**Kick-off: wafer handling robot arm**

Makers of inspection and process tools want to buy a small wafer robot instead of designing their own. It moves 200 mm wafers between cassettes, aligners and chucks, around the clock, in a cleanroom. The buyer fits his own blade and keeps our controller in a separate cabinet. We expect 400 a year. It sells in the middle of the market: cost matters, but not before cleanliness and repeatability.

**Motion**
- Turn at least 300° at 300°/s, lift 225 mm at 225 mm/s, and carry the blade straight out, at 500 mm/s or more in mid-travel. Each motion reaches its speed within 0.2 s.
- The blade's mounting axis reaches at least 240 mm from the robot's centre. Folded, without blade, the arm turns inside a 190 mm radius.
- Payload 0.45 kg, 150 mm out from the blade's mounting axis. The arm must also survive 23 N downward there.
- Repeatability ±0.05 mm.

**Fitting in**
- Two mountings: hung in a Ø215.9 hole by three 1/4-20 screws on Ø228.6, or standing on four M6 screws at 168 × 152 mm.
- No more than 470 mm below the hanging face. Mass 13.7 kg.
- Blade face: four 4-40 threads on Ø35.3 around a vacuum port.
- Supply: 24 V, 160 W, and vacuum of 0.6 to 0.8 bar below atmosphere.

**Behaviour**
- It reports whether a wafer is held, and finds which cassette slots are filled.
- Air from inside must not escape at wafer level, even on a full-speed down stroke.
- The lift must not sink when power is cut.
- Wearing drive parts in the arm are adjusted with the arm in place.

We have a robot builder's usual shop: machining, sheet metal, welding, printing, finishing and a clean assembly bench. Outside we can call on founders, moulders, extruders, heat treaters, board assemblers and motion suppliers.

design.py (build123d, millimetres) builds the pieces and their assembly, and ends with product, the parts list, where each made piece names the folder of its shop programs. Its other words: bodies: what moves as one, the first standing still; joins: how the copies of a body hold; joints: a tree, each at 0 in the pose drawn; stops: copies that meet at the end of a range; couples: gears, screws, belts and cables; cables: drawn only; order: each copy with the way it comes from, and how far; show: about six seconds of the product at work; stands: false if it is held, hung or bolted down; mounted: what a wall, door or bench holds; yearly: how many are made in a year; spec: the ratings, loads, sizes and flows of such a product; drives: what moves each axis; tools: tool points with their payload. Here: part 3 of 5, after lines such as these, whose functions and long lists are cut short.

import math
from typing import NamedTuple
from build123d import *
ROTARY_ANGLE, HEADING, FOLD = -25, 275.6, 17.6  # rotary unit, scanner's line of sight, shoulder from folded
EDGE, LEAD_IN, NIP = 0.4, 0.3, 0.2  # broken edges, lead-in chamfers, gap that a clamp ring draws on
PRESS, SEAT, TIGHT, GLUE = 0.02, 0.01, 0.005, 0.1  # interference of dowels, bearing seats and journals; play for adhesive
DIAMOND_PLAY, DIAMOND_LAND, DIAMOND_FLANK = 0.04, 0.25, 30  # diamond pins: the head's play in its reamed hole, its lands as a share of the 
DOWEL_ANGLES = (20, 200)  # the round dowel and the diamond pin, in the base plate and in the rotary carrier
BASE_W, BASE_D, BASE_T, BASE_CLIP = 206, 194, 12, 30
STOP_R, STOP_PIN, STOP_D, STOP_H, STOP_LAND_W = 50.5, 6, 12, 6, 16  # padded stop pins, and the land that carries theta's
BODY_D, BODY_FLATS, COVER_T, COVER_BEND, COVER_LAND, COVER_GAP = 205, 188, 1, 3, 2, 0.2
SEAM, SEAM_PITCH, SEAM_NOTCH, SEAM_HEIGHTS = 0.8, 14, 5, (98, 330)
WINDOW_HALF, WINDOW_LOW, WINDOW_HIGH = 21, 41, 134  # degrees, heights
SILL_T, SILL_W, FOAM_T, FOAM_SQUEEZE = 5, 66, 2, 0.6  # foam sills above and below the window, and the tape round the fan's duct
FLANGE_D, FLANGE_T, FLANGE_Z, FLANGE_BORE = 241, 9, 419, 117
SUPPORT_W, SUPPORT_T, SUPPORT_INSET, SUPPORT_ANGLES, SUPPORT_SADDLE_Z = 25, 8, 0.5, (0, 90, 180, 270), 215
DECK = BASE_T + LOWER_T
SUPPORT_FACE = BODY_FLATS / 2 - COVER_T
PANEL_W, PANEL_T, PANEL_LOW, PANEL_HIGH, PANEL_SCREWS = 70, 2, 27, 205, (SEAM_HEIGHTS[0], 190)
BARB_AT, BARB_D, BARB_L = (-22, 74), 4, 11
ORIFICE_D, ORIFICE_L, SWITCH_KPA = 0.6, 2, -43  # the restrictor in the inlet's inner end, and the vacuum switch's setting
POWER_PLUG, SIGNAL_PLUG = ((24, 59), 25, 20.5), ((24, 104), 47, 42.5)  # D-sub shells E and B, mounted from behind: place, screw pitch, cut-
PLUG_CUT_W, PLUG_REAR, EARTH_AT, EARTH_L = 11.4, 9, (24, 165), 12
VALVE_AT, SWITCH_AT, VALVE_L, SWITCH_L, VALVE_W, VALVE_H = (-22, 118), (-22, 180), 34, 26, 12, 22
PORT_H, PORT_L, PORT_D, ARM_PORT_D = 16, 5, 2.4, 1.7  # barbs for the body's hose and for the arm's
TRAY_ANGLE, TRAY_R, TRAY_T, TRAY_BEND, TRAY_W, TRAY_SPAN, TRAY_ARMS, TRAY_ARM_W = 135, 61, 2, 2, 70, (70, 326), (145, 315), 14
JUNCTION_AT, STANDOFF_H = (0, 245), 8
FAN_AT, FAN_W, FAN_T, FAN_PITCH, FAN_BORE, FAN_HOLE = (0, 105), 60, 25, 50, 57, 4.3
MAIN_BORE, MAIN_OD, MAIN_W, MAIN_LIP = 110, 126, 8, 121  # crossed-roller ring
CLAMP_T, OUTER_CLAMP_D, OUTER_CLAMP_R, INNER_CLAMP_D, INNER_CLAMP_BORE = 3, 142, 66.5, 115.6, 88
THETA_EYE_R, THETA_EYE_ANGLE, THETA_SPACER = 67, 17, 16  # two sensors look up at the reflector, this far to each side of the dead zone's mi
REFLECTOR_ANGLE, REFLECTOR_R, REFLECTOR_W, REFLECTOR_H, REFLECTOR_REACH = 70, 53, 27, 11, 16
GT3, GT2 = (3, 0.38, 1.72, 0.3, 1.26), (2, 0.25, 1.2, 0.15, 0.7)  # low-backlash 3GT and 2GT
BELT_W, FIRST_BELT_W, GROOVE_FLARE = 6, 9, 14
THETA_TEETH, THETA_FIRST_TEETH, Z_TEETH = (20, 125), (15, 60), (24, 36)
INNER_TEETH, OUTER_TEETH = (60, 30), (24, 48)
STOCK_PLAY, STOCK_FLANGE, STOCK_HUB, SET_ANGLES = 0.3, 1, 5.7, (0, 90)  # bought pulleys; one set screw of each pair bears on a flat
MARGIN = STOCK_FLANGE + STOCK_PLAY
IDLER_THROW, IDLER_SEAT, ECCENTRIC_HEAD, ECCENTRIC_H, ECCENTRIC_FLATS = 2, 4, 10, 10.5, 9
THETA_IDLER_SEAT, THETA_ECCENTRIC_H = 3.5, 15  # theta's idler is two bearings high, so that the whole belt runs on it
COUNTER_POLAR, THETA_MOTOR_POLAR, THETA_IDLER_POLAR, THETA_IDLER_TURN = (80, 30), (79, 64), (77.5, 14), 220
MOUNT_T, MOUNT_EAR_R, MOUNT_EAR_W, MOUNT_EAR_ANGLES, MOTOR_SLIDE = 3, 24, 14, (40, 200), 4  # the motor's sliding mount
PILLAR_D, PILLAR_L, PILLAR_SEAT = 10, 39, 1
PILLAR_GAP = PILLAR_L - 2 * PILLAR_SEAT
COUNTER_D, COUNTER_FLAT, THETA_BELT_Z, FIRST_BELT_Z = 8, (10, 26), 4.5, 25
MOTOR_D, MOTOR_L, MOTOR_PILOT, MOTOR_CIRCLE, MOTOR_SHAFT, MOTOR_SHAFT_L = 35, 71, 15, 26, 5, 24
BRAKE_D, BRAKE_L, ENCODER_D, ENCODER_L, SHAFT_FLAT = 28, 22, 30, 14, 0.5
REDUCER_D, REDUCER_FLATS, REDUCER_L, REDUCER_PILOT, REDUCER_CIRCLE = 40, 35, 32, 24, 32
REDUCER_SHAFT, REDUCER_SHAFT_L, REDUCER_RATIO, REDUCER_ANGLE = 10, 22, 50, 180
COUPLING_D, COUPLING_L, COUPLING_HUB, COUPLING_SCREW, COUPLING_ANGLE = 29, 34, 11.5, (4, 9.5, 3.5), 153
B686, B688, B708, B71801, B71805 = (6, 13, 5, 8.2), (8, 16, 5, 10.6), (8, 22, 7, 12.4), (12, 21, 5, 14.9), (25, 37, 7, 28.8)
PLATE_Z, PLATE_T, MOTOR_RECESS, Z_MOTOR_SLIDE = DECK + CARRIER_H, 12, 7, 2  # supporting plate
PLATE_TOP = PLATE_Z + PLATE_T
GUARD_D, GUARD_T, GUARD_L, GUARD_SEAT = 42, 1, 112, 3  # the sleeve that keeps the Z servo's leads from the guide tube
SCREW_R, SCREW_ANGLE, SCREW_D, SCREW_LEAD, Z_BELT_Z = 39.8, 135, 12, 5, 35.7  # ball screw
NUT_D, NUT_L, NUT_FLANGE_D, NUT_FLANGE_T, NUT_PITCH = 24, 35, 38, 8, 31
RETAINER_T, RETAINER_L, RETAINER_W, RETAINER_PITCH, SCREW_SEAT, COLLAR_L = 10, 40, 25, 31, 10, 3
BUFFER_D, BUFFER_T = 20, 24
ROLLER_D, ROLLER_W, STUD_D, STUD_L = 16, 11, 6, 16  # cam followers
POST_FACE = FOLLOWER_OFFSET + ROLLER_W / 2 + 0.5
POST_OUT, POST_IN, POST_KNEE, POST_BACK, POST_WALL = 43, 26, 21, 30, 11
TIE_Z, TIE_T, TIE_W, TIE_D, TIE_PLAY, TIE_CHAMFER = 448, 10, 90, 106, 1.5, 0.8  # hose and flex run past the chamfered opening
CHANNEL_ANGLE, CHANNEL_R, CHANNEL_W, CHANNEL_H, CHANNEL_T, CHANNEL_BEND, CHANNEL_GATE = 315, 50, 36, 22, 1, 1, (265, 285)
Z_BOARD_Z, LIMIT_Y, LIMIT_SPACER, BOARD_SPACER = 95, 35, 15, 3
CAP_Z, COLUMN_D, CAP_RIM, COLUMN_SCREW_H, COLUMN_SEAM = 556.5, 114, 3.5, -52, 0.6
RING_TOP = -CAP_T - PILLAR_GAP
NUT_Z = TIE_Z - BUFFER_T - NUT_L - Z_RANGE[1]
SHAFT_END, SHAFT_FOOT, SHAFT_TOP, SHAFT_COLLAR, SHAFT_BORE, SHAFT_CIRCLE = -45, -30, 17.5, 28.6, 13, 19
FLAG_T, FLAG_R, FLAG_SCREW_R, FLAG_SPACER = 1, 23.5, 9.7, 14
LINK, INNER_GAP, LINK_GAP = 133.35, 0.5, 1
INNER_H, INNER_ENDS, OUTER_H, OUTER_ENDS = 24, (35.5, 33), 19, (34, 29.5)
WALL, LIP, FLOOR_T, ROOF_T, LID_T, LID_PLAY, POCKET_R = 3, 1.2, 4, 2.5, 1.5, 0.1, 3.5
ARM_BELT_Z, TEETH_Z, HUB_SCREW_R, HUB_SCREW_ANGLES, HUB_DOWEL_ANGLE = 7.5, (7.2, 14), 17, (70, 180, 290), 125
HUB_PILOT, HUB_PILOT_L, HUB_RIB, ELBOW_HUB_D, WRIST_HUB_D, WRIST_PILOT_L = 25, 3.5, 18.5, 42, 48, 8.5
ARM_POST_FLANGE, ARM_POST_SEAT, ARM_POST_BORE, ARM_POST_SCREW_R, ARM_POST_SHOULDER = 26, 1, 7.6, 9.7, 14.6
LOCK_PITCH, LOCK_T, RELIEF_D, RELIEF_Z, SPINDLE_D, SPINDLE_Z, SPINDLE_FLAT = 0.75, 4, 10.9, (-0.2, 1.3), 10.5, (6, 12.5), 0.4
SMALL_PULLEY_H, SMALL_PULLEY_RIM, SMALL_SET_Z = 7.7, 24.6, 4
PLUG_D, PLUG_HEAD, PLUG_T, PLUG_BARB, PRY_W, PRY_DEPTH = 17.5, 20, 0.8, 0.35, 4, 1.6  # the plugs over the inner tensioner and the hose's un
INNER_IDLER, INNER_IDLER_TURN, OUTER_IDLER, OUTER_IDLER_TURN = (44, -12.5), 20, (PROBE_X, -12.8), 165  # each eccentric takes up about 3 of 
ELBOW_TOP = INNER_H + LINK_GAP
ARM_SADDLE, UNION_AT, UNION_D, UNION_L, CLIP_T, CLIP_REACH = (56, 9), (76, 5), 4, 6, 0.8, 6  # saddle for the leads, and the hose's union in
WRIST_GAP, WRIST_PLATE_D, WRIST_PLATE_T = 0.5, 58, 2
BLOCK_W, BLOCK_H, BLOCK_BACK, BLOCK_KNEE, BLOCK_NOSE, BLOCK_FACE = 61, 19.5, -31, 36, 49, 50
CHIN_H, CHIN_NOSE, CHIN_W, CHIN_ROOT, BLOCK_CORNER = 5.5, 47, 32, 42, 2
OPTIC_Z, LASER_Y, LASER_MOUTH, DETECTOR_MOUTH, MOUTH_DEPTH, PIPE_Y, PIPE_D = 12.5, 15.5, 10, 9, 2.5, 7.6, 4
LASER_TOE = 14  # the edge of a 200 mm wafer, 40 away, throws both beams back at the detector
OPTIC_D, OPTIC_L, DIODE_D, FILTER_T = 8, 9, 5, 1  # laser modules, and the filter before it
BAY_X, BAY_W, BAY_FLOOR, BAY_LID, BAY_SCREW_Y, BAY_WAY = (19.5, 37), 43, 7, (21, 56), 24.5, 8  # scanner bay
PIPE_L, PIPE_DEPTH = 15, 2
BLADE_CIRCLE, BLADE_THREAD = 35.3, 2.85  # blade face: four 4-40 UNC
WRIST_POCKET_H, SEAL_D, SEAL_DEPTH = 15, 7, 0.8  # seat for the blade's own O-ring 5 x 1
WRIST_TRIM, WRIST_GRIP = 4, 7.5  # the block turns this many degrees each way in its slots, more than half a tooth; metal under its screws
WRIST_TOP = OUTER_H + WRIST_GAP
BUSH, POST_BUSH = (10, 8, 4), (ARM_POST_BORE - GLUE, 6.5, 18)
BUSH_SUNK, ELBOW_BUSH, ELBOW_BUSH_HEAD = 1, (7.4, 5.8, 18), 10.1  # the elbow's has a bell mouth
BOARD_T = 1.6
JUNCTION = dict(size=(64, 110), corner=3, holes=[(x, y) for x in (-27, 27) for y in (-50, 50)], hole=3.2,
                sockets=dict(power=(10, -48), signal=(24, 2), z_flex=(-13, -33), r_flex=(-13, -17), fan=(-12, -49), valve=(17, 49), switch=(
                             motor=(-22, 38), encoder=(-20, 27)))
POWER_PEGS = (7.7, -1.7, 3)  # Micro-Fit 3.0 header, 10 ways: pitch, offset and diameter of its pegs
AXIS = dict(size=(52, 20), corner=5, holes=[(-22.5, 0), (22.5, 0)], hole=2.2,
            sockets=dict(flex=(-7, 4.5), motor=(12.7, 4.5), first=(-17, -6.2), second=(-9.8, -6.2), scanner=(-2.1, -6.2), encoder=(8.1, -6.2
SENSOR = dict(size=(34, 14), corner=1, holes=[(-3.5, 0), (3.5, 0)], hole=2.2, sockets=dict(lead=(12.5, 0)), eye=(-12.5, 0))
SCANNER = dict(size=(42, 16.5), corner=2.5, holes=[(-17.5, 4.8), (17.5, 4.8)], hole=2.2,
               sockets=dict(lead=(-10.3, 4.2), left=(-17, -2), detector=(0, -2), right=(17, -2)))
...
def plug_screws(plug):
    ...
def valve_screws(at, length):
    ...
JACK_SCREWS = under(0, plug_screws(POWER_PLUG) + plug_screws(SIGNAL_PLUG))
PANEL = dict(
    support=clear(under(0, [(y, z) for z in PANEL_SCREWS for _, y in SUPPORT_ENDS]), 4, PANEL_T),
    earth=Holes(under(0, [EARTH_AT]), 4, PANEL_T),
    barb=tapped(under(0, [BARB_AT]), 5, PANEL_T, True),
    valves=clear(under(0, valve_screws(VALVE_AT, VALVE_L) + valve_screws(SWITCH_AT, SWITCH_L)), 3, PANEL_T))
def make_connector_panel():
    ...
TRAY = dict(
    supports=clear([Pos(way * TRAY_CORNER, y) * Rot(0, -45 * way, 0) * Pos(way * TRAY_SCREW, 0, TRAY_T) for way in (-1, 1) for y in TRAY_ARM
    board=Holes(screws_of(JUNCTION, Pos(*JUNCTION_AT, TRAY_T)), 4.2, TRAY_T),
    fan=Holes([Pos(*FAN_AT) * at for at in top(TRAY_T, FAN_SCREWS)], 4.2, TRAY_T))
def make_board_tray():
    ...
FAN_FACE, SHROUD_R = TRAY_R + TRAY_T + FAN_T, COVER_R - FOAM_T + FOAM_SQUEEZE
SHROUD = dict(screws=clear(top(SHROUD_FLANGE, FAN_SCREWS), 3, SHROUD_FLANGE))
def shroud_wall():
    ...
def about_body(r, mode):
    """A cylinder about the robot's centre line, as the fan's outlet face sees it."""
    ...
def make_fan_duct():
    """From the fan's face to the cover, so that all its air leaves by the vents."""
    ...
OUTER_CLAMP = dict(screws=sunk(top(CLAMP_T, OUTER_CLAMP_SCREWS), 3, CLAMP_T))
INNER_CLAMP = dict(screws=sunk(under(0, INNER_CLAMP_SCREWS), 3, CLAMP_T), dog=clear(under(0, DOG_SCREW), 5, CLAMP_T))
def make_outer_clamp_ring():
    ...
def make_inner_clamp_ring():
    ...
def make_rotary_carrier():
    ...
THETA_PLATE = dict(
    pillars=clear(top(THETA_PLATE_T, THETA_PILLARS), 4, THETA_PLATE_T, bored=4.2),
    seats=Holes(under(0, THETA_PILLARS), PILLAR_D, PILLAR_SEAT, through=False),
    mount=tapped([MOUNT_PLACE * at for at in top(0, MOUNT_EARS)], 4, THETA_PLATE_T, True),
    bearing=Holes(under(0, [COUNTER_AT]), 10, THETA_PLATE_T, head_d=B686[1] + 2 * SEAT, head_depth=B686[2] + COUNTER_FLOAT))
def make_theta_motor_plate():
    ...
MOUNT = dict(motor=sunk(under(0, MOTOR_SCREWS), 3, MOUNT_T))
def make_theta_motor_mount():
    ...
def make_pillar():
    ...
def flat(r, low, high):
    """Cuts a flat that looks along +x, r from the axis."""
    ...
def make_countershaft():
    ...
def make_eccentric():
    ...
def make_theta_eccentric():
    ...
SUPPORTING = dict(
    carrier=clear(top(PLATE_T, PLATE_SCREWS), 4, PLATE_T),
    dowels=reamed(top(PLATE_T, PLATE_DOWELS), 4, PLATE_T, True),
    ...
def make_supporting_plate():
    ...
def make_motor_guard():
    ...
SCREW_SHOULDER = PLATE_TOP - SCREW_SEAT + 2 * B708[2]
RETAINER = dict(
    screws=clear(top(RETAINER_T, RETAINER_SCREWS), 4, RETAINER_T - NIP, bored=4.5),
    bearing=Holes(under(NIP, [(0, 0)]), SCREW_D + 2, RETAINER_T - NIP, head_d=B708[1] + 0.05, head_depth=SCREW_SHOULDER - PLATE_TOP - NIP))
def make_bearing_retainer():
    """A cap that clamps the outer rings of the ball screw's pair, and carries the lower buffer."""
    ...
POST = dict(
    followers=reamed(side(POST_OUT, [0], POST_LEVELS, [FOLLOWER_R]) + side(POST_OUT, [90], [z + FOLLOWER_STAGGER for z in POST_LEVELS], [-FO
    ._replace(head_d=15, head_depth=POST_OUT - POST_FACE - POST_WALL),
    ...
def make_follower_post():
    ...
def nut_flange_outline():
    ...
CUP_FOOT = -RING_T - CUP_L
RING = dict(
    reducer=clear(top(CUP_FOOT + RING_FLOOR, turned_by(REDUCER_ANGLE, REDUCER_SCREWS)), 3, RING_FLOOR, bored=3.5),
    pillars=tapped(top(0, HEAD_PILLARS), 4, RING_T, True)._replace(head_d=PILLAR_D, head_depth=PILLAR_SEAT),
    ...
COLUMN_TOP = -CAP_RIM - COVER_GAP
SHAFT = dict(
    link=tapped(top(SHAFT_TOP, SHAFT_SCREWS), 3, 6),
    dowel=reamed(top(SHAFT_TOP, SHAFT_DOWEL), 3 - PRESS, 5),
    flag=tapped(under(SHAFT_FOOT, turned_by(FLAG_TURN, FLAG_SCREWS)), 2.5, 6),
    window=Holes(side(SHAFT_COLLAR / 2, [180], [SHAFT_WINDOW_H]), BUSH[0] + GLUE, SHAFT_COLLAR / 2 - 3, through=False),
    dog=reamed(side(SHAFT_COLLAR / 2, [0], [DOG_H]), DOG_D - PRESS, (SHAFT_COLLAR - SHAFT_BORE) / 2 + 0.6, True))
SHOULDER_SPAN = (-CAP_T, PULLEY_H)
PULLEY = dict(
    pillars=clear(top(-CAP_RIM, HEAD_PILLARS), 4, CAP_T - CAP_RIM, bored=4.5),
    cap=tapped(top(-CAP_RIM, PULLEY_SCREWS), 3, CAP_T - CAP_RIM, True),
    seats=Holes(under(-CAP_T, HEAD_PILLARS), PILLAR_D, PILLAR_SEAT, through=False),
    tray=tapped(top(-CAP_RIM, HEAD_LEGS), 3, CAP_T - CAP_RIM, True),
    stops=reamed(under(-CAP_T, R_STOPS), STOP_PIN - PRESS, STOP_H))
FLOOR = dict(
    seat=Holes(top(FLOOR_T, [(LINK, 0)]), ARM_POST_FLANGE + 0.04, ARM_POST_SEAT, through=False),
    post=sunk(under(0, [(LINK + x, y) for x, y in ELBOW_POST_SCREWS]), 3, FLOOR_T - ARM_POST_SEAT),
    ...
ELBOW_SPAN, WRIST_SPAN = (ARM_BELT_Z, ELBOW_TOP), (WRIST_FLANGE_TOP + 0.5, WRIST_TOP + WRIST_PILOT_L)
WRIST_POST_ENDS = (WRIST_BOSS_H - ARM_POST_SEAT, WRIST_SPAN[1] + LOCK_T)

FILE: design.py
def block_outline(*front):
    """The block from above, with these corners (x, width) ahead of its flanks."""
    half = [(BLOCK_BACK, -BLOCK_W / 2), (BLOCK_KNEE, -BLOCK_W / 2), *[(x, -w / 2) for x, w in front]]
    with BuildSketch() as shape:
        Polygon(*half, *[(x, -y) for x, y in half[::-1]], align=None)
        if (BLOCK_KNEE, CHIN_ROOT) in front:
            fillet([v for v in shape.vertices() if abs(abs(v.Y) - CHIN_ROOT / 2) < 0.01], 5.5)
        fillet([v for v in shape.vertices() if v.X < 0 or v.X > BLOCK_KNEE + 8], BLOCK_CORNER)
    return shape.sketch


def block_head():
    return block_outline((BLOCK_NOSE, BLOCK_FACE))


def block_chin():
    return block_outline((BLOCK_KNEE, CHIN_ROOT), (CHIN_NOSE, CHIN_W))


def scanner_bay():
    return panel(BAY_X[1] - BAY_X[0], BAY_W, 3, BAY_CENTRE)


def lid_outline(play=0):
    return panel(BAY_LID[0] - 2 * play, BAY_LID[1] - 2 * play, 4 - play, BAY_CENTRE)


def trim_slots(w):
    return [slide_slot(at, angle + 90, 2 * HUB_SCREW_R * math.tan(math.radians(WRIST_TRIM)), w) for at, angle in zip(HUB_SCREWS, HUB_SCREW_ANGLES)]


def bay_way():
    """From the pocket into the bay, wide enough for the scanner's plug."""
    return slot((0, 0), (BAY_X[0], 0), BAY_WAY)


NOSE_T, TOE_RUN = BLOCK_NOSE - BAY_X[1], 1.5  # the toed-in bores start a little before the face
LASER_PLACES = [Pos(BLOCK_NOSE, way * LASER_Y, OPTIC_Z) * Rot(0, 0, -way * LASER_TOE) * side(TOE_RUN, [0], [0])[0] for way in (-1, 1)]
BLOCK = dict(
    blade=tapped(top(BLOCK_H, circle_of(BLADE_CIRCLE / 2, range(45, 360, 90))), BLADE_THREAD, 6),
    port=tapped(top(BLOCK_H, [(0, 0)]), 3, BLOCK_H - WRIST_POCKET_H, True)._replace(head_d=SEAL_D, head_depth=SEAL_DEPTH),
    lid=tapped(top(BLOCK_H - LID_T, BAY_SCREWS), 2, 5.5),
    board=tapped(screws_of(SCANNER, SCANNER_PLACE), 2, 4),
    pocket=Holes(under(0, [(0, 0)]), B71801[1], WRIST_POCKET_H, through=False, head_d=HUB_PILOT + 0.04, head_depth=WRIST_PILOT_L - WRIST_PLATE_T + 0.2),
    lasers=Holes(LASER_PLACES, OPTIC_D + GLUE, TOE_RUN + NOSE_T + 3.5, through=False, head_d=LASER_MOUTH, head_depth=TOE_RUN + MOUTH_DEPTH),
    detector=Holes(side(BLOCK_NOSE, [0], [OPTIC_Z]), DIODE_D + GLUE, NOSE_T, head_d=DETECTOR_MOUTH, head_depth=MOUTH_DEPTH),
    pipes=Holes(side(BLOCK_NOSE, [0], [OPTIC_Z], (-PIPE_Y, PIPE_Y)), PIPE_D + GLUE, NOSE_T))


def make_wrist_block():
    with BuildPart() as block:
        layer(block_chin(), 0, CHIN_H)
        layer(block_head(), CHIN_H, BLOCK_H)
        chamfer(rim(block, BLOCK_H) + rim(block, 0), EDGE)
        pocket(lid_outline(), BLOCK_H - LID_T, BLOCK_H)
        pocket(scanner_bay(), BAY_FLOOR, BLOCK_H)
        pocket(bay_way(), 0, WRIST_POCKET_H)
        for shank_way, head_way in zip(*map(trim_slots, CLEARANCE[3])):
            pocket(shank_way, 0, WRIST_GRIP)
            pocket(head_way, WRIST_GRIP, BLOCK_H)
        drill(*BLOCK.values())
    return block.part


SCANNER_LID = dict(screws=sunk(top(LID_T, BAY_SCREWS), 2, LID_T))


def make_scanner_lid():
    with BuildPart() as lid:
        layer(lid_outline(2 * LID_PLAY), 0, LID_T)
        drill(*SCANNER_LID.values())
    return lid.part


# ---------------------------------------------------------------- boards

def bare_board(board, *more):
    with BuildPart() as laminate:
        layer(panel(*board["size"], board["corner"]), 0, BOARD_T)
        drill(Holes(top(BOARD_T, board["holes"]), board["hole"], BOARD_T), *more)
    return laminate.part

def make_junction_board():
    x, y = JUNCTION["sockets"]["power"]
    return bare_board(JUNCTION, Holes(top(BOARD_T, [(x + way * POWER_PEGS[0] / 2, y + POWER_PEGS[1]) for way in (-1, 1)]), POWER_PEGS[2], BOARD_T))


def make_axis_board():
    return bare_board(AXIS)


def make_sensor_board():
    return bare_board(SENSOR)


def make_scanner_board():
    return bare_board(SCANNER)


# ---------------------------------------------------------------- bought parts

def key_socket(af, z, depth):
    with BuildSketch() as hexagon:
        RegularPolygon(af / 2, 6, major_radius=False)
    pocket(hexagon.sketch, z - depth, z)


def shank(d, length):
    return [(0.76 * d, -length), (d, 0.12 * d - length)]


def cap_screw(d, length):
    """ISO 4762."""
    head, key = CAP_HEAD[d]
    with BuildPart() as screw:
        revolve(section(shank(d, length) + [(d, 0), (head, 0), (head, 0.9 * d), (head - 0.2 * d, d)]), Axis.Z)
        key_socket(key, d, 0.55 * d)
    return screw.part


def sunk_screw(d, length):
    """ISO 10642."""
    with BuildPart() as screw:
        revolve(section(shank(d, length) + [(d, -0.62 * d), (2.24 * d, 0)]), Axis.Z)
        key_socket(SMALL_KEY[d], 0, 0.44 * d)
    return screw.part


def button_screw(d, length):
    """ISO 7380."""
    with BuildPart() as screw:
        with BuildSketch(Plane.XZ):
            with BuildLine():
                Polyline((0.4 * d, 0.55 * d), (0, 0.55 * d), (0, -length), *[(x / 2, z) for x, z in shank(d, length)], (d / 2, 0), (0.95 * d, 0), (0.95 * d, 0.08 * d))
                RadiusArc((0.4 * d, 0.55 * d), (0.95 * d, 0.08 * d), 1.1 * d)
            make_face()
        revolve(axis=Axis.Z)
        key_socket(SMALL_KEY[d], 0.55 * d, 0.33 * d)
    return screw.part


def set_screw(d, length):
    """ISO 4026."""
    with BuildPart() as screw:
        revolve(section(shank(d, length) + [(d, 0)]), Axis.Z)
        key_socket(d / 2, 0, 0.5 * d)
    return screw.part


def hex_nut(d, af, height, insert=0):
    """ISO 4032 or 4035, or with a nylon insert ISO 7040."""
    with BuildPart() as nut:
        with BuildSketch():
            RegularPolygon(af / 2, 6, major_radius=False)
            Circle(d / 2, mode=Mode.SUBTRACT)
        extrude(amount=height)
        if insert:
            revolve(section([(af - 0.6, height), (af - 2, height + insert)], [(d, height), (d, height + insert)]), Axis.Z)
    return nut.part


def jack_screw():
    """Holds a D-sub to the panel, and takes the 4-40 screw of the cable's hood."""
    with BuildPart() as screw:
        with BuildSketch():
            RegularPolygon(2.5, 6, major_radius=False)
        extrude(amount=4.5)
        revolve(section(shank(3, 6) + [(3, 0)]), Axis.Z)
        pocket(disc(BLADE_THREAD), 0.8, 4.5)
    return screw.part


def sleeve(d, bore, length, lead=0):
    """Dowels, spacers, collars, buffers and bearing rings."""
    with BuildPart() as part:
        revolve(section(steps(0, (d, length), lead=lead), bore and steps(0, (bore, length), bore=True, lead=lead)), Axis.Z)
    return part.part


def diamond_pin(d, shank_l, head_l):
    """Its shank is pressed in below z = 0, with x toward the round dowel or the pilot. Its head bears on two lands alone, so it clocks the piece and lets their distance stray by 0.07."""
    r, slope = (d - DIAMOND_PLAY) / 2, math.tan(math.radians(DIAMOND_FLANK))
    land = DIAMOND_LAND * d / 2
    tip = land + slope * math.sqrt(r ** 2 - land ** 2)
    with BuildPart() as pin:
        revolve(section(steps(-shank_l, (d, 0), (2 * r, head_l))), Axis.Z)
        with BuildSketch() as relief:
            Circle(2 * d)
            Polygon((tip, 0), (0, tip / slope), (-tip, 0), (0, -tip / slope), align=None, mode=Mode.SUBTRACT)
        pocket(relief.sketch, 0, head_l)
    return pin.part


def inner_ring(bearing):
    return sleeve(bearing[3], bearing[0], bearing[2], 0.2)


def outer_ring(bearing):
    return sleeve(bearing[1], bearing[3] + 0.1, bearing[2], 0.2)


def lock_nut():
    """M12 x 0.75, relieved so that it bears on the inner ring alone."""
    with BuildPart() as nut:
        revolve(section(steps(0, (ARM_POST_SHOULDER, 0.4), (18, LOCK_T), lead=0), steps(0, (B71801[0], LOCK_T), bore=True, lead=0)), Axis.Z)
        with Locations((0, 0, LOCK_T)), PolarLocations(9, 4):
            Box(3, 3, 2, align=DOWN, mode=Mode.SUBTRACT)
    return nut.part


def blanking_plug():
    """Its head's top at z = 0; four barbed legs catch under the roof."""
    d, barb_z = PLUG_D - 0.1, -ROOF_T - 0.05
    with BuildPart() as plug:
        revolve(section([(d - 0.4, barb_z - 1.5), (PLUG_D + 2 * PLUG_BARB, barb_z), (d, barb_z), (d, -PLUG_T), (PLUG_HEAD, -PLUG_T), (PLUG_HEAD, 0)]), Axis.Z)
        pocket(disc(d - 2 * PLUG_T), barb_z - 1.5, -PLUG_T)
        with Locations((0, 0, -PLUG_T)), PolarLocations(d / 2, 4):
            Box(5, 6, 5, align=DOWN, mode=Mode.SUBTRACT)
    return plug.part


def cable_clamp():
    """A saddle for a cable tie, held by one M3 screw."""
    with BuildPart() as clamp:
        layer(panel(8, 14, 2), 0, 2)
        with Locations(*top(2, [(0, -5.5), (0, 5.5)])):
            Box(4, 2, 2, align=UP)
        drill(clear(top(2, [(0, 0)]), 3, 2))
    return clamp.part


def stock_hub_d(teeth, profile):
    return min(max(tip_d(teeth, profile), 13), 16)


def stock_set_screws(teeth, profile, bore, belt):
    hub = stock_hub_d(teeth, profile)
    return tapped(side(hub / 2, SET_ANGLES, [stock_l(belt) - STOCK_HUB / 2]), 3, (hub - bore) / 2)


def stock_pulley(teeth, profile, bore, belt, flanges=2):
    """Its hub uppermost, with two M3 set screws. With one flange, it can be lowered into its belt."""
    d, hub, low, high = tip_d(teeth, profile), stock_hub_d(teeth, profile), STOCK_FLANGE, stock_l(belt) - STOCK_HUB - STOCK_FLANGE
    with BuildPart() as pulley:
        layer(disc(d), low, high)
        cut_teeth(teeth, low, high, profile)
        for z in (high, 0)[:flanges]:
            layer(disc(d + 3), z, z + STOCK_FLANGE)
        layer(disc(hub), high + STOCK_FLANGE, stock_l(belt))
        pocket(disc(bore), 0, stock_l(belt))
        drill(stock_set_screws(teeth, profile, bore, belt)._replace(depth=hub / 2, through=True))
    return pulley.part


def belt_line(wheels, grow):
    """Arcs and spans round wheels (centre, radius) taken anticlockwise; a negative radius lies outside the loop."""
    wheels = [(at, r + grow) for at, r in wheels]
    pairs = list(zip(wheels, wheels[1:] + wheels[:1]))
    leave = [math.degrees(math.atan2(b[1] - a[1], b[0] - a[0]) - math.acos((r - s) / math.dist(a, b))) for (a, r), (b, s) in pairs]
    with BuildLine() as loop:
        for k, ((a, r), (b, s)) in enumerate(pairs):
            wrap = (leave[k] - leave[k - 1]) % 360 - 360 * (r < 0)
            ThreePointArc(*[polar(r, leave[k] - wrap * f, a) for f in (1, 0.5, 0)])
            Line(polar(r, leave[k], a), polar(s, leave[k], b))
    return loop.wire()


def toothed_belt(wheels, profile, width=BELT_W):
    with BuildPart() as belt:
        layer(Face(belt_line(wheels, profile[4]), [belt_line(wheels, 0)]), 0, width)
    return belt.part


def wheel(at, teeth, profile=GT3):
    return at, tip_d(teeth, profile) / 2


def back_idler(at):
    return at, -B688[1] / 2 - GT3[4]


THETA_BELT = [wheel((0, 0), THETA_TEETH[1]), back_idler(THETA_IDLER_AT), wheel(COUNTER_AT, THETA_TEETH[0])]
FIRST_BELT = [wheel(THETA_MOTOR_AT, THETA_FIRST_TEETH[0], GT2), wheel(COUNTER_AT, THETA_FIRST_TEETH[1], GT2)]
Z_BELT = [wheel((0, 0), Z_TEETH[0], GT2), wheel(SCREW_AT, Z_TEETH[1], GT2)]
INNER_BELT = [wheel((0, 0), INNER_TEETH[0]), back_idler(INNER_IDLER), wheel((LINK, 0), INNER_TEETH[1])]
OUTER_BELT = [wheel((0, 0), OUTER_TEETH[0]), back_idler(OUTER_IDLER), wheel((LINK, 0), OUTER_TEETH[1])]
MOTOR_THREADS = tapped(top(0, MOTOR_SCREWS), 3, 6)
REDUCER_THREADS = tapped(top(0, REDUCER_SCREWS), 3, 6.5)


def stator(d, length, pilot=0):
    """A motor's can with its magnets; the shaft leaves the face at z = 0."""
    with BuildPart() as can:
        revolve(section(steps(-length, (d, 0), *[(pilot, 2)] * bool(pilot)),
                        steps(-length, (MOTOR_SHAFT + 0.1, 8 - length), (d - 9, -8), (MOTOR_SHAFT + 0.1, 2 * bool(pilot)), bore=True, lead=0)), Axis.Z)
        if pilot:
            drill(MOTOR_THREADS)
    return can.part


def rotor(d, length, tail, nose):
    with BuildPart() as armature:
        revolve(section(steps(-length - tail, (MOTOR_SHAFT, 8.1 - length), (d - 10, -8.1), (MOTOR_SHAFT, nose), lead=0)), Axis.Z)
        if nose == MOTOR_SHAFT_L:
            flat(MOTOR_SHAFT / 2 - SHAFT_FLAT, 3, nose)
    return armature.part


def encoder():
    with BuildPart() as case:
        revolve(section(steps(-ENCODER_L, (ENCODER_D, 0), lead=0.8)), Axis.Z)
        pocket(disc(MOTOR_SHAFT + 0.2), 3 - ENCODER_L, 0)
    return case.part


def reducer_housing():
    """With the circular spline; two flats leave room for the motor's leads."""
    with BuildPart() as housing:
        revolve(section(steps(-REDUCER_L, (REDUCER_D, 0), (REDUCER_PILOT, 3)),
                        steps(-REDUCER_L, (MOTOR_SHAFT + 0.2, 3 - REDUCER_L), (28.2, -10), (REDUCER_SHAFT + 0.1, 3), bore=True, lead=0)), Axis.Z)
        Box(REDUCER_FLATS, 2 * REDUCER_D, 3 * REDUCER_L, mode=Mode.INTERSECT)
        drill(REDUCER_THREADS)
    return housing.part


def flexspline():
    """The cup, with the output shaft."""
    with BuildPart() as cup:
        revolve(section(steps(3.5 - REDUCER_L, (28, -10.1), (REDUCER_SHAFT, REDUCER_SHAFT_L), lead=0)), Axis.Z)
        pocket(disc(27), -REDUCER_L, -13)
    return cup.part


COUPLING_LEVELS = (COUPLING_SCREW[2], COUPLING_L - COUPLING_SCREW[2])
COUPLING_HOLES = clear(side(COUPLING_D / 2, [0], COUPLING_LEVELS, [COUPLING_SCREW[1]]), 3, COUPLING_D / 2, bored=COUPLING_D / 2 - COUPLING_SCREW[0])
COUPLING_THREADS = tapped(side(-0.5, [0], COUPLING_LEVELS, [COUPLING_SCREW[1]]), 3, 7)


def disc_coupling():
    """Two slit clamp hubs, and two disc packs with a ring between them: stiff in torsion, soft against offset and end float."""
    far = COUPLING_L - COUPLING_HUB
    with BuildPart() as coupling:
        revolve(section(steps(0, (COUPLING_D, COUPLING_HUB), (COUPLING_D - 4, COUPLING_HUB + 2), (COUPLING_D, far - 2), (COUPLING_D - 4, far), (COUPLING_D, COUPLING_L)),
                        steps(0, (REDUCER_SHAFT, COUPLING_HUB), (REDUCER_SHAFT + 2, far), (REDUCER_SHAFT, COUPLING_L), bore=True)), Axis.Z)
        with Locations(*top(0, [(0, 0)]), *top(far, [(0, 0)])):
            Box(1, COUPLING_D, COUPLING_HUB, align=(Align.CENTER, Align.MIN, Align.MIN), mode=Mode.SUBTRACT)
        drill(COUPLING_HOLES, COUPLING_THREADS)
    return coupling.part


SCREW_FOOT = PLATE_TOP - SCREW_SEAT - COLLAR_L - stock_l(BELT_W)


def ball_screw():
    """Heights above the floor: nut thread, pulley and bearing journal, track, floating journal."""
    with BuildPart() as screw:
        revolve(section(steps(SCREW_FOOT - 8, (6, SCREW_FOOT + 0.5), (B708[0], SCREW_SHOULDER), (SCREW_D, TIE_Z - 1), (B686[0], TIE_Z + B686[2] + 1))), Axis.Z)
        flat(B708[0] / 2 - SHAFT_FLAT, SCREW_FOOT, SCREW_FOOT + STOCK_HUB)
    return screw.part


def ball_nut():
    with BuildPart() as nut:
        layer(nut_flange_outline(), 0, NUT_FLANGE_T)
        layer(disc(NUT_D - 0.4, (SCREW_R, 0)), NUT_FLANGE_T, NUT_L)
        pocket(disc(SCREW_D + 0.1, (SCREW_R, 0)), 0, NUT_L)
        drill(clear(top(NUT_FLANGE_T, NUT_SCREWS), 3, NUT_FLANGE_T))
    return nut.part


def follower_stud():
    """Its side plate bears on z = 0, the stud runs down; a key in either end turns it."""
    with BuildPart() as stud:
        revolve(section(steps(-STUD_L, (STUD_D, 0), (11, 0.9), (8.5, ROLLER_W - 0.9), (11, ROLLER_W + 0.5), lead=0)), Axis.Z)
        key_socket(3, ROLLER_W + 0.5, 3)
        key_socket(3, 3 - STUD_L, 3)
    return stud.part


def follower_roller():
    with BuildPart() as roller:
        revolve(section(steps(0.5, (ROLLER_D, ROLLER_W + 0.5)), steps(0.5, (11.1, 0.95), (8.55, ROLLER_W - 0.95), (11.1, ROLLER_W + 0.5), bore=True, lead=0)), Axis.Z)
    return roller.part


def plug_threads(plug):
    return tapped(under(0, plug_screws(((0, 0), *plug[1:]))), 3, 5, True)


def d_sub(plug):
    """Mounted from behind the panel: flange at z = 0, shell outward, solder cups inward."""
    _, pitch, length = plug
    with BuildPart() as connector:
        layer(panel(12.5, pitch + 6, 1), 0, 5)
        layer(panel(9, length - 3.5, 2), -6, PLUG_REAR)
        pocket(panel(8, length - 4.5, 1.5), -6, -0.5)
        drill(plug_threads(plug))
    return connector.part


def barb_end(d, start, end):
    """The contour of a hose barb, from its root to its tip."""
    ridge = end - math.copysign(3, end - start)
    return [(0.85 * d, start), (0.85 * d, ridge), (d, ridge), (0.85 * d, end)]


def barb(thread, thread_l, af, d, length, tail=0, orifice_l=0):
    """A hose fitting: hexagon on z = 0 and barb above it; below, its thread, and on a bulkhead fitting a second barb. A restrictor's bore ends in an orifice."""
    with BuildPart() as fitting:
        with BuildSketch():
            RegularPolygon(af / 2, 6, major_radius=False)
        extrude(amount=1.5)
        revolve(section([(PORT_D, -thread_l - tail), (PORT_D, -thread_l)] * bool(tail) + [(thread, -thread_l), (thread, 1.5), *barb_end(d, 1.5, length)]), Axis.Z)
        pocket(disc(min(1.2, d - 0.7)), orifice_l - thread_l - tail, length)
        if orifice_l:
            pocket(disc(ORIFICE_D), -thread_l - tail, length)
    return fitting.part


def hose_union():
    """A barb at each end of a round body."""
    half = UNION_L / 2
    with BuildPart() as union:
        revolve(section(barb_end(ARM_PORT_D, -half, -half - PORT_L)[::-1] + [(UNION_D, -half), (UNION_D, half)] + barb_end(ARM_PORT_D, half, half + PORT_L)), Axis.Z)
        pocket(disc(ARM_PORT_D - 0.7), -half - PORT_L, half + PORT_L)
    return union.part


UNION_H = UNION_D / 2 + CLIP_T


def p_clip():
    """Its screw at the origin, its eye along x."""
    with BuildPart() as clip:
        with BuildSketch(Plane.YZ):
            with Locations((-UNION_L / 2, 0)):
                Rectangle(CLIP_REACH + UNION_L / 2, 2, align=Align.MIN)
            with Locations((CLIP_REACH, UNION_H)):
                Circle(UNION_H)
                Circle(UNION_D / 2, mode=Mode.SUBTRACT)
        extrude(amount=UNION_L / 2, both=True)
        drill(clear(top(2, [(0, 0)]), 3, 2))
    return clip.part


def clinch_nut():
    """M3: its body on z = 0, its shank down in the sheet."""
    with BuildPart() as nut:
        revolve(section(steps(-0.9, (4.2, 0), (6.3, 1.5), lead=0), steps(-0.9, (3, 1.5), bore=True, lead=0)), Axis.Z)
    return nut.part


def valve_threads(length):
    return tapped(under(0, valve_screws((0, 0), length)), 3, 5)


def inline_unit(length):
    """Solenoid valve or vacuum switch, with a barb at each end."""
    with BuildPart() as unit:
        layer(panel(VALVE_W, length, 1), 0, VALVE_H)
        with Locations(Pos(2.5, 0, PORT_H) * Rot(90, 0, 0)):
            Cylinder(PORT_D / 2, length + 2 * PORT_L)
            Cylinder(0.6, length + 2 * PORT_L, mode=Mode.SUBTRACT)
        drill(valve_threads(length))
    return unit.part


def fan():
    """It draws from z = 0 and blows out past its struts."""
    with BuildPart() as unit:
        layer(panel(FAN_W, FAN_W, 3) - disc(FAN_BORE), 0, FAN_T)
        layer(disc(FAN_W / 2), 2, FAN_T)
        with Locations((0, 0, FAN_T)), PolarLocations(0, 2, angular_range=180):
            Box(FAN_W - 1, 2, 2, align=DOWN)
        with PolarLocations(FAN_W / 3, 7), Locations(Pos(0, 0, FAN_T / 2) * Rot(50, 0, 0)):
            Box(14, 16, 0.8)
        drill(Holes(top(FAN_T, FAN_SCREWS), FAN_HOLE, FAN_T))
    return unit.part


def duct_seal():
    """Foam tape round the duct's mouth, at its free thickness."""
    with BuildPart() as tape:
        layer(shroud_wall(), 0, FAN_T)
        about_body(SHROUD_R + FOAM_T, Mode.INTERSECT)
        about_body(SHROUD_R, Mode.SUBTRACT)
    return tape.part


def laser_module():
    """A can with its lens toward +z."""
    with BuildPart() as can:
        revolve(section(steps(-OPTIC_L, (OPTIC_D, 0))), Axis.Z)
        pocket(disc(5.5), -1.2, 0)
        with Locations((0, 0, -4.2)):
            Sphere(3.9)
    return can.part


def photodiode():
    """T-1 3/4: its flange under z = 0, its lens toward +z."""
    with BuildPart() as diode:
        layer(disc(DIODE_D + 0.8), -1, 0)
        layer(disc(DIODE_D), 0, 7.6)
        fillet(diode.edges().sort_by(Axis.Z)[-1], DIODE_D / 2 - 0.1)
    return diode.part


def light_pipe():
    """Its front toward +z; the bevel at its rear throws forward the light of the lamp under it."""
    with BuildPart() as pipe:
        Cylinder(PIPE_D / 2, PIPE_L, align=DOWN)
        split(bisect_by=Plane((0, 0, PIPE_D / 2 + 0.2 - PIPE_L), z_dir=(1, 0, 1)), keep=Keep.TOP)
    return pipe.part


# ---------------------------------------------------------------- where the units stand

ROTARY = Rot(0, 0, ROTARY_ANGLE)
ON_DECK, ON_PLATE, ON_POSTS, ON_TIE = Pos(0, 0, DECK), ROTARY * Pos(0, 0, PLATE_Z), ROTARY * Pos(0, 0, PLATE_TOP), ROTARY * Pos(0, 0, TIE_Z)
ON_LOWER, ON_FLANGE, ON_COVERS = Pos(0, 0, BASE_T), Pos(0, 0, FLANGE_Z), Pos(0, 0, BASE_T + COVER_GAP)
ON_PANEL = Plane((-SUPPORT_FACE - PANEL_T, 0, 0), x_dir=(0, 1, 0), z_dir=(1, 0, 0)).location
ON_TRAY = Rot(0, 0, TRAY_ANGLE) * Plane((TRAY_R, 0, 0), x_dir=(0, 1, 0), z_dir=(1, 0, 0)).location
ON_JUNCTION, ON_FAN = ON_TRAY * Pos(*JUNCTION_AT, STANDOFF_H), ON_TRAY * Pos(*FAN_AT, TRAY_T)
ON_SHROUD = ON_FAN * Pos(0, 0, FAN_T)
ON_INNER_CLAMP = ROTARY * Pos(0, 0, DECK - MAIN_W - CLAMP_T)
ON_COUNTER, ON_THETA_PLATE = Pos(*COUNTER_AT, DECK), Pos(0, 0, DECK + PILLAR_GAP)
ON_MOUNT = ON_THETA_PLATE * MOUNT_PLACE
ON_THETA_MOTOR = ON_MOUNT * Pos(0, 0, MOUNT_T) * FLIP
ON_Z_MOTOR = ROTARY * Pos(0, 0, PLATE_TOP - MOTOR_RECESS) * Rot(0, 0, SCREW_ANGLE + 45) * FLIP
ON_SCREW = ROTARY * Rot(0, 0, SCREW_ANGLE) * Pos(SCREW_R, 0, 0)
ON_RETAINER, ON_NUT = ON_SCREW * Pos(0, 0, PLATE_TOP), ROTARY * Rot(0, 0, SCREW_ANGLE) * Pos(0, 0, NUT_Z)
ON_CHANNEL = ROTARY * Rot(0, 0, CHANNEL_ANGLE) * Pos(CHANNEL_R, 0, PLATE_Z)
ON_REFLECTOR = ROTARY * Rot(0, 0, REFLECTOR_ANGLE) * Pos(REFLECTOR_R, 0, PLATE_Z)
ON_CAP = ROTARY * Pos(0, 0, CAP_Z)
ON_RING, ON_COLUMN = ON_CAP * Pos(0, 0, RING_TOP), ON_CAP * Pos(0, 0, COLUMN_TOP)
ON_REDUCER = ON_RING * Pos(0, 0, CUP_FOOT) * Rot(0, 0, REDUCER_ANGLE)
ON_R_MOTOR = ON_REDUCER * Pos(0, 0, -REDUCER_L)
ON_COUPLING = ON_CAP * Rot(0, 0, COUPLING_ANGLE) * Pos(0, 0, (SHAFT_END + RING_TOP + CUP_FOOT + REDUCER_SHAFT_L - COUPLING_L) / 2)
ON_SHAFT = Rot(0, 0, INNER_ANGLE) * Pos(0, 0, CAP_Z)
ON_FLAG = ON_SHAFT * Rot(0, 0, FLAG_TURN) * Pos(0, 0, SHAFT_FOOT - FLAG_T)
ON_INNER = ON_SHAFT * Pos(0, 0, INNER_GAP)
ON_ELBOW = ON_INNER * Pos(LINK, 0, 0)
ON_ELBOW_HUB = ON_ELBOW * Rot(0, 0, ELBOW_ANGLE)
ON_OUTER = ON_ELBOW_HUB * Pos(0, 0, ELBOW_TOP)
ON_WRIST, ON_OUTER_COVERS = ON_OUTER * Pos(LINK, 0, 0), ON_OUTER * Pos(0, 0, OUTER_H - LID_T)
ON_WRIST_HUB = ON_WRIST * Rot(0, 0, WRIST_ANGLE)
ON_BLOCK = ON_WRIST_HUB * Pos(0, 0, WRIST_TOP + WRIST_PLATE_T)
ON_SMALL_PULLEY = ON_ELBOW * Pos(0, 0, ELBOW_TOP + SPINDLE_Z[0])
ON_Z_BOARD, ON_R_BOARD = ON_POSTS * Z_BOARD_PLACE * Pos(0, 0, BOARD_SPACER), ON_RING * R_BOARD_PLACE * Pos(0, 0, BOARD_SPACER)
ON_THETA_EYES, ON_LIMITS, ON_R_EYES = [[on * place * Pos(0, 0, spacer) for place in places] for on, places, spacer in (
    (ON_LOWER, THETA_SENSOR_PLACES, THETA_SPACER), (ON_POSTS, LIMIT_PLACES, LIMIT_SPACER), (ON_RING, R_SENSOR_PLACES, FLAG_SPACER))]
ON_SCANNER = ON_BLOCK * SCANNER_PLACE
ON_SUPPORTS = [Rot(0, 0, a) * Pos(SUPPORT_FACE - SUPPORT_T / 2, 0, DECK) for a in SUPPORT_ANGLES]
IDLERS = [Pos(*THETA_IDLER_AT, DECK) * Rot(0, 0, THETA_IDLER_TURN), ON_INNER * Pos(*INNER_IDLER, FLOOR_T) * Rot(0, 0, INNER_IDLER_TURN),
          ON_OUTER * Pos(*OUTER_IDLER, FLOOR_T) * Rot(0, 0, OUTER_IDLER_TURN)]
ON_THETA_PINION = ON_COUNTER * Pos(0, 0, THETA_BELT_Z - MARGIN)
ON_COUNTER_PULLEY = ON_COUNTER * Pos(0, 0, FIRST_BELT_Z + FIRST_BELT_W + MARGIN) * FLIP
ON_MOTOR_PINION = Pos(*THETA_MOTOR_AT, DECK + FIRST_BELT_Z - MARGIN) * Rot(0, 0, FIRST_BELT_ANGLE)
ON_Z_PINION, ON_SCREW_PULLEY = [on * Pos(0, 0, Z_BELT_Z + BELT_W + MARGIN) * FLIP for on in (ROTARY * Rot(0, 0, SCREW_ANGLE + 45), ON_SCREW)]
# The first post has a follower above and below on each of its two flats; the second has one half way up on each of the others.
# The two flats' rollers lie to opposite hands of the axis, so they hold the tube against turning either way. The second post's eccentrics preload them to 300 N.
FOLLOWERS = [ON_POSTS * Rot(0, 0, turn) * POST["followers"].at[3 * face + level] * Pos(0, 0, POST_FACE - POST_OUT) * FLIP
             for turn, levels in ((0, (0, 2)), (180, (1,))) for level in levels for face in (0, 1)]
STOCK_PULLEYS = {  # place, teeth, profile, bore, belt
    "Theta pinion": (ON_THETA_PINION, THETA_TEETH[0], GT3, COUNTER_D, BELT_W), "Countershaft pulley": (ON_COUNTER_PULLEY, THETA_FIRST_TEETH[1], GT2, COUNTER_D, FIRST_BELT_W),
    "Theta motor pulley": (ON_MOTOR_PINION, THETA_FIRST_TEETH[0], GT2, MOTOR_SHAFT, FIRST_BELT_W), "Z motor pulley": (ON_Z_PINION, Z_TEETH[0], GT2, MOTOR_SHAFT, BELT_W),
    "Screw pulley": (ON_SCREW_PULLEY, Z_TEETH[1], GT2, B708[0], BELT_W)}


def copies(piece, places, on=Location()):
    return [on * at * piece for at in places]


def heights(on, *levels):
    return [on * Pos(0, 0, z) for z in levels]


def placed_pulley(name, flanges=2):
    place, *sizes = STOCK_PULLEYS[name]
    return place * stock_pulley(*sizes, flanges)


def set_screws(place, shaft_d, flat_depth, z):
    """One bears on the flat, the other on the round."""
    return [place * side(shaft_d / 2 - depth + 4, [angle], [z])[0] for angle, depth in zip(SET_ANGLES, (flat_depth, 0))]


COUNTER_BEARINGS = heights(ON_COUNTER, -B686[2], PILLAR_GAP)
SCREW_BEARINGS = heights(ON_SCREW, SCREW_SHOULDER - 2 * B708[2], SCREW_SHOULDER - B708[2])
SHOULDER_BEARINGS = heights(ON_CAP, SHOULDER_SPAN[0], SHOULDER_SPAN[1] - B71805[2])
ARM_BEARINGS = heights(ON_ELBOW, ELBOW_SPAN[0], ELBOW_SPAN[1] - B71801[2]) + heights(ON_WRIST, WRIST_SPAN[0], WRIST_SPAN[1] - B71801[2])
IDLER_BEARINGS = [on * Pos(0, 0, z) for on, z in zip(IDLERS + IDLERS[:1], (THETA_IDLER_SEAT, IDLER_SEAT, IDLER_SEAT, THETA_IDLER_SEAT + B688[2]))]
ECCENTRIC_SCREWS = [on * Pos(*eccentric_screw((0, 0))[0], z) for on, z in zip(IDLERS, (THETA_ECCENTRIC_H, ECCENTRIC_H, ECCENTRIC_H))]
SET_SCREWS = [at for on, _, _, bore, belt in STOCK_PULLEYS.values() for at in set_screws(on, bore, SHAFT_FLAT, stock_l(belt) - STOCK_HUB / 2)]
SET_SCREWS += set_screws(ON_SMALL_PULLEY, SPINDLE_D, SPINDLE_FLAT, SMALL_SET_Z)
AXIS_SCREWS = screws_of(AXIS, ON_Z_BOARD) + screws_of(AXIS, ON_R_BOARD)
THETA_EYE_SCREWS, LIMIT_SCREWS, R_EYE_SCREWS = [[at for on in boards for at in screws_of(SENSOR, on)] for boards in (ON_THETA_EYES, ON_LIMITS, ON_R_EYES)]

CLAMPS = [ON_INNER * FLOOR["clamps"].at[0], ON_RING * RING["clamp"].at[0], *[on * SUPPORT["clamp"].at[0] for on in ON_SUPPORTS[1:3]]]
ON_CLIP, ON_BULKHEAD = ON_INNER * FLOOR["clamps"].at[1], ON_RING * RING["union"].at[0]
ON_UNION = ON_CLIP * Pos(0, CLIP_REACH, UNION_H) * Rot(0, 90, 0)
STOPS = [PAN["stop"].at[0], *[ON_CAP * at for at in PULLEY["stops"].at]]
BUSHES = [ON_SHAFT * SHAFT["window"].at[0] * Pos(0, 0, -BUSH_SUNK) * FLIP, ON_WRIST * Pos(0, 0, WRIST_POST_ENDS[0])]
DIAMOND_PINS = [on * Pos(*dowels[1], z) * Rot(0, 0, DOWEL_ANGLES[1]) for on, dowels, z in ((Location(), LOWER_DOWELS, BASE_T), (ROTARY, PLATE_DOWELS, PLATE_Z))]
ARM_DOWELS = [ON_SHAFT * Pos(*SHAFT_DOWEL[0], SHAFT_TOP), ON_OUTER * Pos(*HUB_DOWEL[0]) * Rot(0, 0, HUB_DOWEL_ANGLE)]
SPLIT = (MAIN_BORE + MAIN_OD) / 2

if __name__ == "__main__":
    m3_sunk, m2_sunk, m4_cap, m3_button = sunk_screw(3, 8), sunk_screw(2, 6), cap_screw(4, 16), button_screw(3, 6)
    pin4, seam_screw, buffer = sleeve(4, 0, 12, LEAD_IN), button_screw(4, 8), sleeve(BUFFER_D, SCREW_D + 2, BUFFER_T)
    assembly = Compound(children=[
        Location() * make_base_plate(),  # Base plate-1
        Location() * make_coil_pan(),  # Coil pan-1
        Location() * make_coil_spool(),  # Coil spool-1
        *copies(m3_button, SPOOL["screws"].seats),  # Spool screw
        ROTARY * make_coil_cup(),  # Coil cup-1
        *copies(cap_screw(3, 10), COIL_CUP["screws"].seats, ROTARY),  # Leg screw
        ON_LOWER * make_lower_flange(),  # Lower flange-1
        *copies(make_support(), ON_SUPPORTS),  # Support
        ON_FLANGE * make_top_flange(),  # Top flange-1
        ON_COVERS * make_right_cover(),  # Right cover-1
        ON_COVERS * Rot(0, 0, 180) * make_left_cover(),  # Left cover-1
        *copies(cap_screw(5, 16), BASE["flange"].seats),  # Base screw
        *copies(m4_cap, PAN["flange"].seats),  # Pan screw
        *copies(m4_cap, LOWER["supports"].seats, ON_LOWER),  # Support screw
        *copies(m4_cap, FLANGE["supports"].seats, ON_FLANGE),  # Support screw
        *copies(seam_screw, side(BODY_FLATS / 2, (90, 270), SEAM_HEIGHTS, (-SEAM_PITCH / 2, SEAM_PITCH / 2))),  # Seam screw
        *copies(pin4, top(BASE_T - 6, LOWER_DOWELS[:1])),  # Dowel
        *copies(pin4, top(PLATE_Z - 6, PLATE_DOWELS[:1]) + top(PLATE_TOP - 6, MAST_DOWELS), ROTARY),  # Dowel
        *copies(diamond_pin(4, 6, 6), DIAMOND_PINS),  # Diamond pin
        *copies(sleeve(STOP_PIN, 0, 2 * STOP_H, LEAD_IN), [at * Pos(0, 0, -STOP_H) for at in STOPS]),  # Stop pin
        *copies(sleeve(STOP_D, STOP_PIN + GLUE, STOP_H), STOPS),  # Stop pad
        *copies(sleeve(*BUSH), BUSHES),  # Cable bush
        ON_WRIST * Pos(0, 0, WRIST_POST_ENDS[1]) * FLIP * sleeve(*POST_BUSH),  # Post bush-1
        *copies(cable_clamp(), CLAMPS),  # Cable clamp
        *copies(m3_button, [at * Pos(0, 0, 2) for at in CLAMPS + [ON_CLIP]]),  # Clamp screw

        ON_PANEL * make_connector_panel(),  # Connector panel-1
        *copies(seam_screw, PANEL["support"].seats, ON_PANEL),  # Panel screw
        *copies(make_window_sill(), heights(Rot(0, 0, 180), WINDOW_LOW - SILL_T, WINDOW_HIGH)),  # Window sill
        ON_PANEL * Pos(*POWER_PLUG[0], PANEL_T) * d_sub(POWER_PLUG),  # Power connector-1
        ON_PANEL * Pos(*SIGNAL_PLUG[0], PANEL_T) * d_sub(SIGNAL_PLUG),  # Signal connector-1
        *copies(jack_screw(), JACK_SCREWS, ON_PANEL),  # Jack screw
        ON_PANEL * Pos(*EARTH_AT) * sleeve(4, 0, EARTH_L),  # Earth stud-1
        ON_PANEL * Pos(*EARTH_AT, PANEL_T) * hex_nut(4, 7, 3.2),  # Earth nut-1
        ON_PANEL * PANEL["barb"].at[0] * barb(5, 3, 7, BARB_D, BARB_L, tail=4, orifice_l=ORIFICE_L),  # Vacuum inlet-1
        ON_PANEL * Pos(*VALVE_AT, PANEL_T) * inline_unit(VALVE_L),  # Vacuum valve-1
        ON_PANEL * Pos(*SWITCH_AT, PANEL_T) * inline_unit(SWITCH_L),  # Vacuum switch-1
        *copies(m3_button, PANEL["valves"].seats, ON_PANEL),  # Valve screw
        ON_TRAY * make_board_tray(),  # Board tray-1
        *copies(m3_button, TRAY["supports"].seats, ON_TRAY),  # Tray screw
        *copies(sleeve(4.2, 3, STANDOFF_H), screws_of(JUNCTION, Pos(*JUNCTION_AT)), ON_TRAY),  # Standoff
        ON_JUNCTION * make_junction_board(),  # Junction board-1
        *copies(m3_button, screws_of(JUNCTION, ON_JUNCTION * Pos(0, 0, BOARD_T))),  # Junction screw
        *copies(clinch_nut(), under(-TRAY_T, FAN_SCREWS), ON_FAN),  # Fan nut
        ON_FAN * fan(),  # Fan-1
        ON_SHROUD * make_fan_duct(),  # Fan duct-1
        ON_SHROUD * duct_seal(),  # Duct seal-1
        *copies(cap_screw(3, 30), SHROUD["screws"].seats, ON_SHROUD),  # Fan screw
        *copies(make_sensor_board(), ON_THETA_EYES + ON_LIMITS + ON_R_EYES),  # Sensor board
        *copies(sleeve(4, 2.2, THETA_SPACER), [at * FLIP for at in THETA_EYE_SCREWS]),  # Theta spacer
        *copies(cap_screw(2, 20), [at * Pos(0, 0, BOARD_T) for at in THETA_EYE_SCREWS]),  # Theta sensor screw
        *copies(cap_screw(2, 5), screws_of(SCANNER, ON_SCANNER * Pos(0, 0, BOARD_T))),  # Board screw
        *copies(sleeve(4, 2.2, LIMIT_SPACER), [at * FLIP for at in LIMIT_SCREWS]),  # Long spacer
        *copies(sleeve(4, 2.2, FLAG_SPACER), [at * FLIP for at in R_EYE_SCREWS]),  # Flag spacer
        *copies(cap_screw(2, 20), [at * Pos(0, 0, BOARD_T) for at in LIMIT_SCREWS + R_EYE_SCREWS]),  # Limit screw
        *copies(make_axis_board(), [ON_Z_BOARD, ON_R_BOARD]),  # Axis board
        *copies(sleeve(4, 2.2, BOARD_SPACER), [at * FLIP for at in AXIS_SCREWS]),  # Short spacer
        *copies(cap_screw(2, 8), [at * Pos(0, 0, BOARD_T) for at in AXIS_SCREWS]),  # Axis board screw

        Pos(0, 0, DECK - MAIN_W) * sleeve(MAIN_OD, SPLIT + 0.05, MAIN_W, LEAD_IN),  # Main bearing outer ring-1
        Pos(0, 0, DECK - MAIN_W) * sleeve(SPLIT - 0.05, MAIN_BORE, MAIN_W, LEAD_IN),  # Main bearing inner ring-1
        ON_DECK * make_outer_clamp_ring(),  # Outer clamp ring-1
        ON_INNER_CLAMP * make_inner_clamp_ring(),  # Inner clamp ring-1
        *copies(m3_sunk, OUTER_CLAMP["screws"].seats, ON_DECK),  # Clamp ring screw
        *copies(m3_sunk, INNER_CLAMP["screws"].seats, ON_INNER_CLAMP),  # Clamp ring screw
        *copies(cap_screw(5, 12), INNER_CLAMP["dog"].seats, ON_INNER_CLAMP),  # Dog screw
        ROTARY * ON_DECK * make_rotary_carrier(),  # Rotary carrier-1
        ON_THETA_PLATE * make_theta_motor_plate(),  # Theta motor plate-1
        *copies(make_pillar(), top(DECK - PILLAR_SEAT, THETA_PILLARS) + [ON_RING * at for at in RING["pillars"].seats]),  # Pillar
        *copies(cap_screw(4, 50), THETA_PLATE["pillars"].seats, ON_THETA_PLATE),  # Pillar screw
        *copies(cap_screw(4, 50), PULLEY["pillars"].seats, ON_CAP),  # Pillar screw
        ON_COUNTER * make_countershaft(),  # Countershaft-1
        *copies(inner_ring(B686), COUNTER_BEARINGS + heights(ON_SCREW, TIE_Z)),  # 686 inner ring
        *copies(outer_ring(B686), COUNTER_BEARINGS + heights(ON_SCREW, TIE_Z)),  # 686 outer ring
        ON_MOUNT * make_theta_motor_mount(),  # Theta motor mount-1
        *copies(cap_screw(4, 10), top(MOUNT_T, MOUNT_EARS), ON_MOUNT),  # Mount screw
        *copies(stator(MOTOR_D, MOTOR_L, MOTOR_PILOT), [ON_THETA_MOTOR]),  # Theta motor
        ON_THETA_MOTOR * rotor(MOTOR_D, MOTOR_L, 10, MOTOR_SHAFT_L),  # Theta rotor-1
        ON_THETA_MOTOR * Pos(0, 0, -MOTOR_L) * encoder(),  # Theta encoder-1
        *copies(m3_sunk, MOUNT["motor"].seats, ON_MOUNT),  # Theta motor screw
        placed_pulley("Theta pinion"),  # Theta pinion-1
        placed_pulley("Countershaft pulley"),  # Countershaft pulley-1
        placed_pulley("Theta motor pulley", flanges=1),  # Theta motor pulley-1
        *copies(set_screw(3, 4), SET_SCREWS),  # Set screw
        ON_DECK * Pos(0, 0, THETA_BELT_Z) * toothed_belt(THETA_BELT, GT3),  # Theta belt-1
        ON_DECK * Pos(0, 0, FIRST_BELT_Z) * toothed_belt(FIRST_BELT, GT2, FIRST_BELT_W),  # Theta motor belt-1
        IDLERS[0] * make_theta_eccentric(),  # Theta eccentric-1
        ECCENTRIC_SCREWS[0] * button_screw(2.5, 20),  # Theta eccentric screw-1
        *copies(make_eccentric(), IDLERS[1:]),  # Eccentric
        *copies(button_screw(2.5, 14), ECCENTRIC_SCREWS[1:]),  # Eccentric screw
        *copies(inner_ring(B688), IDLER_BEARINGS),  # 688 inner ring
        *copies(outer_ring(B688), IDLER_BEARINGS),  # 688 outer ring

        ON_PLATE * make_supporting_plate(),  # Supporting plate-1
        *copies(cap_screw(4, 20), SUPPORTING["carrier"].seats, ON_PLATE),  # Plate screw
        ON_Z_MOTOR * stator(MOTOR_D, MOTOR_L, MOTOR_PILOT),  # Z motor-1
        ON_Z_MOTOR * rotor(MOTOR_D, MOTOR_L, BRAKE_L + 10, MOTOR_SHAFT_L),  # Z rotor-1
        ON_Z_MOTOR * Pos(0, 0, -MOTOR_L - BRAKE_L) * sleeve(BRAKE_D, MOTOR_SHAFT + 0.2, BRAKE_L, 0.5),  # Z brake-1
        ON_Z_MOTOR * Pos(0, 0, -MOTOR_L - BRAKE_L) * encoder(),  # Z encoder-1
        *copies(button_screw(3, 10), MOTOR_THREADS.at, ON_Z_MOTOR * Pos(0, 0, PLATE_T - MOTOR_RECESS)),  # Z motor screw
        Pos(0, 0, PLATE_TOP - GUARD_SEAT) * make_motor_guard(),  # Motor guard-1
        placed_pulley("Z motor pulley", flanges=1),  # Z motor pulley-1
        placed_pulley("Screw pulley"),  # Screw pulley-1
        ROTARY * Pos(0, 0, Z_BELT_Z) * toothed_belt(Z_BELT, GT2),  # Z belt-1
        ON_SCREW * ball_screw(),  # Ball screw-1
        ON_NUT * ball_nut(),  # Ball nut-1
        *copies(cap_screw(3, 16), top(NUT_FLANGE_T, NUT_SCREWS), ON_NUT),  # Ball nut screw
        *copies(inner_ring(B708), SCREW_BEARINGS),  # 708 inner ring
        *copies(outer_ring(B708), SCREW_BEARINGS),  # 708 outer ring
        SCREW_BEARINGS[0] * FLIP * sleeve(SCREW_D, B708[0], COLLAR_L),  # Screw collar-1
        ON_SCREW * Pos(0, 0, SCREW_FOOT) * FLIP * hex_nut(6, 10, 5.2, 1.8),  # Screw nut-1
        *copies(hex_nut(6, 10, 3), [at * Pos(0, 0, -POST_WALL) * FLIP for at in FOLLOWERS]),  # Thin nut
        ON_RETAINER * make_bearing_retainer(),  # Bearing retainer-1
        *copies(m4_cap, RETAINER["screws"].seats, ON_RETAINER),  # Retainer screw
        ON_RETAINER * Pos(0, 0, RETAINER_T) * buffer,  # Lower buffer-1
        ON_SCREW * Pos(0, 0, TIE_Z - BUFFER_T) * buffer,  # Upper buffer-1
        *copies(make_follower_post(), [ON_POSTS, ON_POSTS * Rot(0, 0, 180)]),  # Follower post
